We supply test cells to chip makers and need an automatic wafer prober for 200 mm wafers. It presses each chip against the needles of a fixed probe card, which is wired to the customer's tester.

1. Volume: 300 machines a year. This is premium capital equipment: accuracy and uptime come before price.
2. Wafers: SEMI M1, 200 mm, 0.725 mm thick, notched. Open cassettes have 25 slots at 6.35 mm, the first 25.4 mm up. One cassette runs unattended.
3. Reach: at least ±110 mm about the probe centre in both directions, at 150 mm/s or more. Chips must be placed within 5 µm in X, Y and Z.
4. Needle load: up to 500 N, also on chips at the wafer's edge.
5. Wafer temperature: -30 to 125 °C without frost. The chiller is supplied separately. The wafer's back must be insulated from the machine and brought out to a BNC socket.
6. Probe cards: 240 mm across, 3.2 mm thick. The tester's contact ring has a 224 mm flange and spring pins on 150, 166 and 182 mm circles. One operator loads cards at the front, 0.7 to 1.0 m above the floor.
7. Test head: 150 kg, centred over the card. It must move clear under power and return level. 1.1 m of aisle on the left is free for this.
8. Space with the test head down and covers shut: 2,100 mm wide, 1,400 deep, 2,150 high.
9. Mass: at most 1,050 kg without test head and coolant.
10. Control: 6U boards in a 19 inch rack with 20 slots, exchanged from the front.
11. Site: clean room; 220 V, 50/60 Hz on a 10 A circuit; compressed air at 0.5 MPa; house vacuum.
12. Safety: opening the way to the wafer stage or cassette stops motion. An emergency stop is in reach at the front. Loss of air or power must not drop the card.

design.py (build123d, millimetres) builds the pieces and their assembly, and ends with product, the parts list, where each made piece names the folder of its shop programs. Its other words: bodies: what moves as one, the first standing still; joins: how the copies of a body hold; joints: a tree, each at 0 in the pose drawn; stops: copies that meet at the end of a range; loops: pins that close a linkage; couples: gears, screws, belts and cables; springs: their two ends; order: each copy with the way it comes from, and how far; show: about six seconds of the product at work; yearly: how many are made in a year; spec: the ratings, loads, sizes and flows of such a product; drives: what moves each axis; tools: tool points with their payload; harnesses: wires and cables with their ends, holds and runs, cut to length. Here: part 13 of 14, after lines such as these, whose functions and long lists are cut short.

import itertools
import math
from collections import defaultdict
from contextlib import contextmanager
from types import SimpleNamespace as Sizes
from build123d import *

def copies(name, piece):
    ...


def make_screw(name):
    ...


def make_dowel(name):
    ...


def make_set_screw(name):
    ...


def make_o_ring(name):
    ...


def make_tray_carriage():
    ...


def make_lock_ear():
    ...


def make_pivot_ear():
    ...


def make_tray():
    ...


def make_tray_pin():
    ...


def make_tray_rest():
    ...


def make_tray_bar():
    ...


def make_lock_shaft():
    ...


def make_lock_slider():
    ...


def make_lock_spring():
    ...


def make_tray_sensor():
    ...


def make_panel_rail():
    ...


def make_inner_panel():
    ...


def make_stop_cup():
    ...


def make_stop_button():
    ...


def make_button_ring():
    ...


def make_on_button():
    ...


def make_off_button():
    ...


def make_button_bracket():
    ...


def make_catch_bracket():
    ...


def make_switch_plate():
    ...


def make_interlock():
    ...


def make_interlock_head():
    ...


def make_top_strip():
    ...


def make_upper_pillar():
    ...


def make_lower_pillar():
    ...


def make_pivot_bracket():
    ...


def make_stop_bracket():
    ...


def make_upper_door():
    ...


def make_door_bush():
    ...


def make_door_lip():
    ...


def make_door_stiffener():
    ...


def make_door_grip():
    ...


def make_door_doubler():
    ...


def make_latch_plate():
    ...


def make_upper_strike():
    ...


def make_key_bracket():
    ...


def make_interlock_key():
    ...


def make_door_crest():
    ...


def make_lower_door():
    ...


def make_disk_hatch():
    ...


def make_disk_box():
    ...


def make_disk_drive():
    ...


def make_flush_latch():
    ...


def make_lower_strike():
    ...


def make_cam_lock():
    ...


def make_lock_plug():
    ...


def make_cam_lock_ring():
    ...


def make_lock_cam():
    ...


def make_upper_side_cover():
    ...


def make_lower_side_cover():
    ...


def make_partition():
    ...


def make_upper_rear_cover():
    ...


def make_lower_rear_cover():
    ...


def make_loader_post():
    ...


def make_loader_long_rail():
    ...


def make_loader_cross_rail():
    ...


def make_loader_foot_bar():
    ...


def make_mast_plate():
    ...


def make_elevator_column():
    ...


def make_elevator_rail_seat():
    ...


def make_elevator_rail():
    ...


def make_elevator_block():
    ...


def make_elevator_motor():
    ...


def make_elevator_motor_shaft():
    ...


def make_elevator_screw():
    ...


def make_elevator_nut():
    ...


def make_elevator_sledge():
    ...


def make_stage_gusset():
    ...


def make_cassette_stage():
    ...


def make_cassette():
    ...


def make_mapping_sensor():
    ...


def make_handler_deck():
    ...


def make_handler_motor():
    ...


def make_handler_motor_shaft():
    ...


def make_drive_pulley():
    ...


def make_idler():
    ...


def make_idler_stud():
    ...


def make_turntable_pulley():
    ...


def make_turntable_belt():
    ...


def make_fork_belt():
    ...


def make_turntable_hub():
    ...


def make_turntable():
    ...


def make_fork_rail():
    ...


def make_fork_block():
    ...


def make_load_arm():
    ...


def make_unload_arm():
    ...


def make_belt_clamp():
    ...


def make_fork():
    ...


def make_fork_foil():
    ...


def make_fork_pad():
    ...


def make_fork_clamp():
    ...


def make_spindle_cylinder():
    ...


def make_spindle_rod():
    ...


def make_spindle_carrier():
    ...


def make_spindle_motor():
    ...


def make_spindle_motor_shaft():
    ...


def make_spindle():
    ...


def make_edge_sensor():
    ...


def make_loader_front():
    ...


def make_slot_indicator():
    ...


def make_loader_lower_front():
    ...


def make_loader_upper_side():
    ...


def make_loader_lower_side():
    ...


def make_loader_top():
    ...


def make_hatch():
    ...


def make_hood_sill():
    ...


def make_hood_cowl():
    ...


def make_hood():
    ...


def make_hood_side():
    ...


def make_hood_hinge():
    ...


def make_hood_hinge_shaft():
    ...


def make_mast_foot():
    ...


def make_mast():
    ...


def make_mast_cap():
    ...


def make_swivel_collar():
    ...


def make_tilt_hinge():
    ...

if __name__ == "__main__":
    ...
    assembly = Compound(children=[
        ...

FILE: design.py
        *copies("Panel rail", make_panel_rail()),  # Panel rail
        *copies("Inner panel", make_inner_panel()),  # Inner panel
        *copies("Stop cup", make_stop_cup()),  # Stop cup
        *copies("Stop button", make_stop_button()),  # Stop button
        *copies("Button bracket", make_button_bracket()),  # Button bracket
        *copies("On button", make_on_button()),  # On button
        *copies("Button ring", make_button_ring()),  # Button ring
        *copies("Off button", make_off_button()),  # Off button
        *copies("Catch bracket", make_catch_bracket()),  # Catch bracket
        *copies("Switch plate", make_switch_plate()),  # Switch plate
        *copies("Interlock", make_interlock()),  # Interlock
        *copies("Interlock head", make_interlock_head()),  # Interlock head
        *copies("Tray carriage", make_tray_carriage()),  # Tray carriage
        *copies("Lock ear", make_lock_ear()),  # Lock ear
        *copies("Pivot ear", make_pivot_ear()),  # Pivot ear
        *copies("Tray sensor", make_tray_sensor()),  # Tray sensor
        *copies("Tray", make_tray()),  # Tray
        *copies("Tray bar", make_tray_bar()),  # Tray bar
        *copies("Button screw M4x16", make_screw("Button screw M4x16")),  # Button screw M4x16
        *copies("Tray pin", make_tray_pin()),  # Tray pin
        *copies("Tray rest", make_tray_rest()),  # Tray rest
        *copies("Lock slider", make_lock_slider()),  # Lock slider
        *copies("Lock spring", make_lock_spring()),  # Lock spring
        *copies("Dowel 6x24", make_dowel("Dowel 6x24")),  # Dowel 6x24
        *copies("Lock shaft", make_lock_shaft()),  # Lock shaft
        *copies("Pivot bracket", make_pivot_bracket()),  # Pivot bracket
        *copies("Stop bracket", make_stop_bracket()),  # Stop bracket
        *copies("Top strip", make_top_strip()),  # Top strip
        *copies("Lower pillar", make_lower_pillar()),  # Lower pillar
        *copies("Upper pillar", make_upper_pillar()),  # Upper pillar
        *copies("Upper side cover", make_upper_side_cover()),  # Upper side cover
        *copies("Partition", make_partition()),  # Partition
        *copies("Lower side cover", make_lower_side_cover()),  # Lower side cover
        *copies("Upper rear cover", make_upper_rear_cover()),  # Upper rear cover
        *copies("Lower rear cover", make_lower_rear_cover()),  # Lower rear cover
        *copies("Lower door", make_lower_door()),  # Lower door
        *copies("Door bush", make_door_bush()),  # Door bush
        *copies("Lower strike", make_lower_strike()),  # Lower strike
        *copies("Disk box", make_disk_box()),  # Disk box
        *copies("Disk drive", make_disk_drive()),  # Disk drive
        *copies("Disk hatch", make_disk_hatch()),  # Disk hatch
        *copies("Flush latch", make_flush_latch()),  # Flush latch
        *copies("Cam lock", make_cam_lock()),  # Cam lock
        *copies("Lock plug", make_lock_plug()),  # Lock plug
        *copies("Cam lock ring", make_cam_lock_ring()),  # Cam lock ring
        *copies("Lock cam", make_lock_cam()),  # Lock cam
        *copies("Upper door", make_upper_door()),  # Upper door
        *copies("Door stiffener", make_door_stiffener()),  # Door stiffener
        *copies("Door grip", make_door_grip()),  # Door grip
        *copies("Latch plate", make_latch_plate()),  # Latch plate
        *copies("Key bracket", make_key_bracket()),  # Key bracket
        *copies("Door doubler", make_door_doubler()),  # Door doubler
        *copies("Door lip", make_door_lip()),  # Door lip
        *copies("Upper strike", make_upper_strike()),  # Upper strike
        *copies("Interlock key", make_interlock_key()),  # Interlock key
        *copies("Door crest", make_door_crest()),  # Door crest
        *copies("Dowel 5x28", make_dowel("Dowel 5x28")),  # Dowel 5x28
        *copies("Loader post", make_loader_post()),  # Loader post
        *copies("Loader long rail", make_loader_long_rail()),  # Loader long rail
        *copies("Loader cross rail", make_loader_cross_rail()),  # Loader cross rail
        *copies("Loader foot bar", make_loader_foot_bar()),  # Loader foot bar
        *copies("Mast plate", make_mast_plate()),  # Mast plate
        *copies("Elevator column", make_elevator_column()),  # Elevator column
        *copies("Elevator rail seat", make_elevator_rail_seat()),  # Elevator rail seat
        *copies("Elevator rail", make_elevator_rail()),  # Elevator rail
        *copies("Elevator block", make_elevator_block()),  # Elevator block
        *copies("Elevator screw", make_elevator_screw()),  # Elevator screw
        *copies("Elevator nut", make_elevator_nut()),  # Elevator nut
        *copies("Elevator motor", make_elevator_motor()),  # Elevator motor
        *copies("Elevator motor shaft", make_elevator_motor_shaft()),  # Elevator motor shaft
        *copies("Elevator sledge", make_elevator_sledge()),  # Elevator sledge
        *copies("Stage gusset", make_stage_gusset()),  # Stage gusset
        *copies("Cassette stage", make_cassette_stage()),  # Cassette stage
        *copies("Handler deck", make_handler_deck()),  # Handler deck
        *copies("Handler motor", make_handler_motor()),  # Handler motor
        *copies("Handler motor shaft", make_handler_motor_shaft()),  # Handler motor shaft
        *copies("Drive pulley", make_drive_pulley()),  # Drive pulley
        *copies("Set screw M3x4", make_set_screw("Set screw M3x4")),  # Set screw M3x4
        *copies("Turntable pulley", make_turntable_pulley()),  # Turntable pulley
        *copies("Turntable belt", make_turntable_belt()),  # Turntable belt
        *copies("Turntable hub", make_turntable_hub()),  # Turntable hub
        *copies("Turntable", make_turntable()),  # Turntable
        *copies("Spindle cylinder", make_spindle_cylinder()),  # Spindle cylinder
        *copies("Spindle rod", make_spindle_rod()),  # Spindle rod
        *copies("Spindle carrier", make_spindle_carrier()),  # Spindle carrier
        *copies("Spindle motor", make_spindle_motor()),  # Spindle motor
        *copies("Spindle motor shaft", make_spindle_motor_shaft()),  # Spindle motor shaft
        *copies("Spindle", make_spindle()),  # Spindle
        *copies("Edge sensor", make_edge_sensor()),  # Edge sensor
        *copies("Idler stud", make_idler_stud()),  # Idler stud
        *copies("Idler", make_idler()),  # Idler
        *copies("Fork belt", make_fork_belt()),  # Fork belt
        *copies("Fork rail", make_fork_rail()),  # Fork rail
        *copies("Fork block", make_fork_block()),  # Fork block
        *copies("Load arm", make_load_arm()),  # Load arm
        *copies("O-ring 3x1.5", make_o_ring("O-ring 3x1.5")),  # O-ring 3x1.5
        *copies("Fork", make_fork()),  # Fork
        *copies("Fork foil", make_fork_foil()),  # Fork foil
        *copies("Fork pad", make_fork_pad()),  # Fork pad
        *copies("Fork clamp", make_fork_clamp()),  # Fork clamp
        *copies("Belt clamp", make_belt_clamp()),  # Belt clamp
        *copies("Unload arm", make_unload_arm()),  # Unload arm
        *copies("Cap screw M5x30", make_screw("Cap screw M5x30")),  # Cap screw M5x30
        *copies("Mapping sensor", make_mapping_sensor()),  # Mapping sensor
        *copies("Loader lower front", make_loader_lower_front()),  # Loader lower front
        *copies("Loader front", make_loader_front()),  # Loader front
        *copies("Slot indicator", make_slot_indicator()),  # Slot indicator
        *copies("Loader lower side", make_loader_lower_side()),  # Loader lower side
        *copies("Loader upper side", make_loader_upper_side()),  # Loader upper side
        *copies("Cassette", make_cassette()),  # Cassette
        *copies("Loader top", make_loader_top()),  # Loader top
        *copies("Hatch", make_hatch()),  # Hatch
        *copies("Hood sill", make_hood_sill()),  # Hood sill
        *copies("Hood cowl", make_hood_cowl()),  # Hood cowl
        *copies("Hood hinge", make_hood_hinge()),  # Hood hinge
        *copies("Hood hinge shaft", make_hood_hinge_shaft()),  # Hood hinge shaft
        *copies("Hood", make_hood()),  # Hood
        *copies("Hood side", make_hood_side()),  # Hood side
        *copies("Mast foot", make_mast_foot()),  # Mast foot
        *copies("Mast", make_mast()),  # Mast
        *copies("Mast cap", make_mast_cap()),  # Mast cap
        *copies("Swivel collar", make_swivel_collar()),  # Swivel collar
        *copies("Tilt hinge", make_tilt_hinge()),  # Tilt hinge
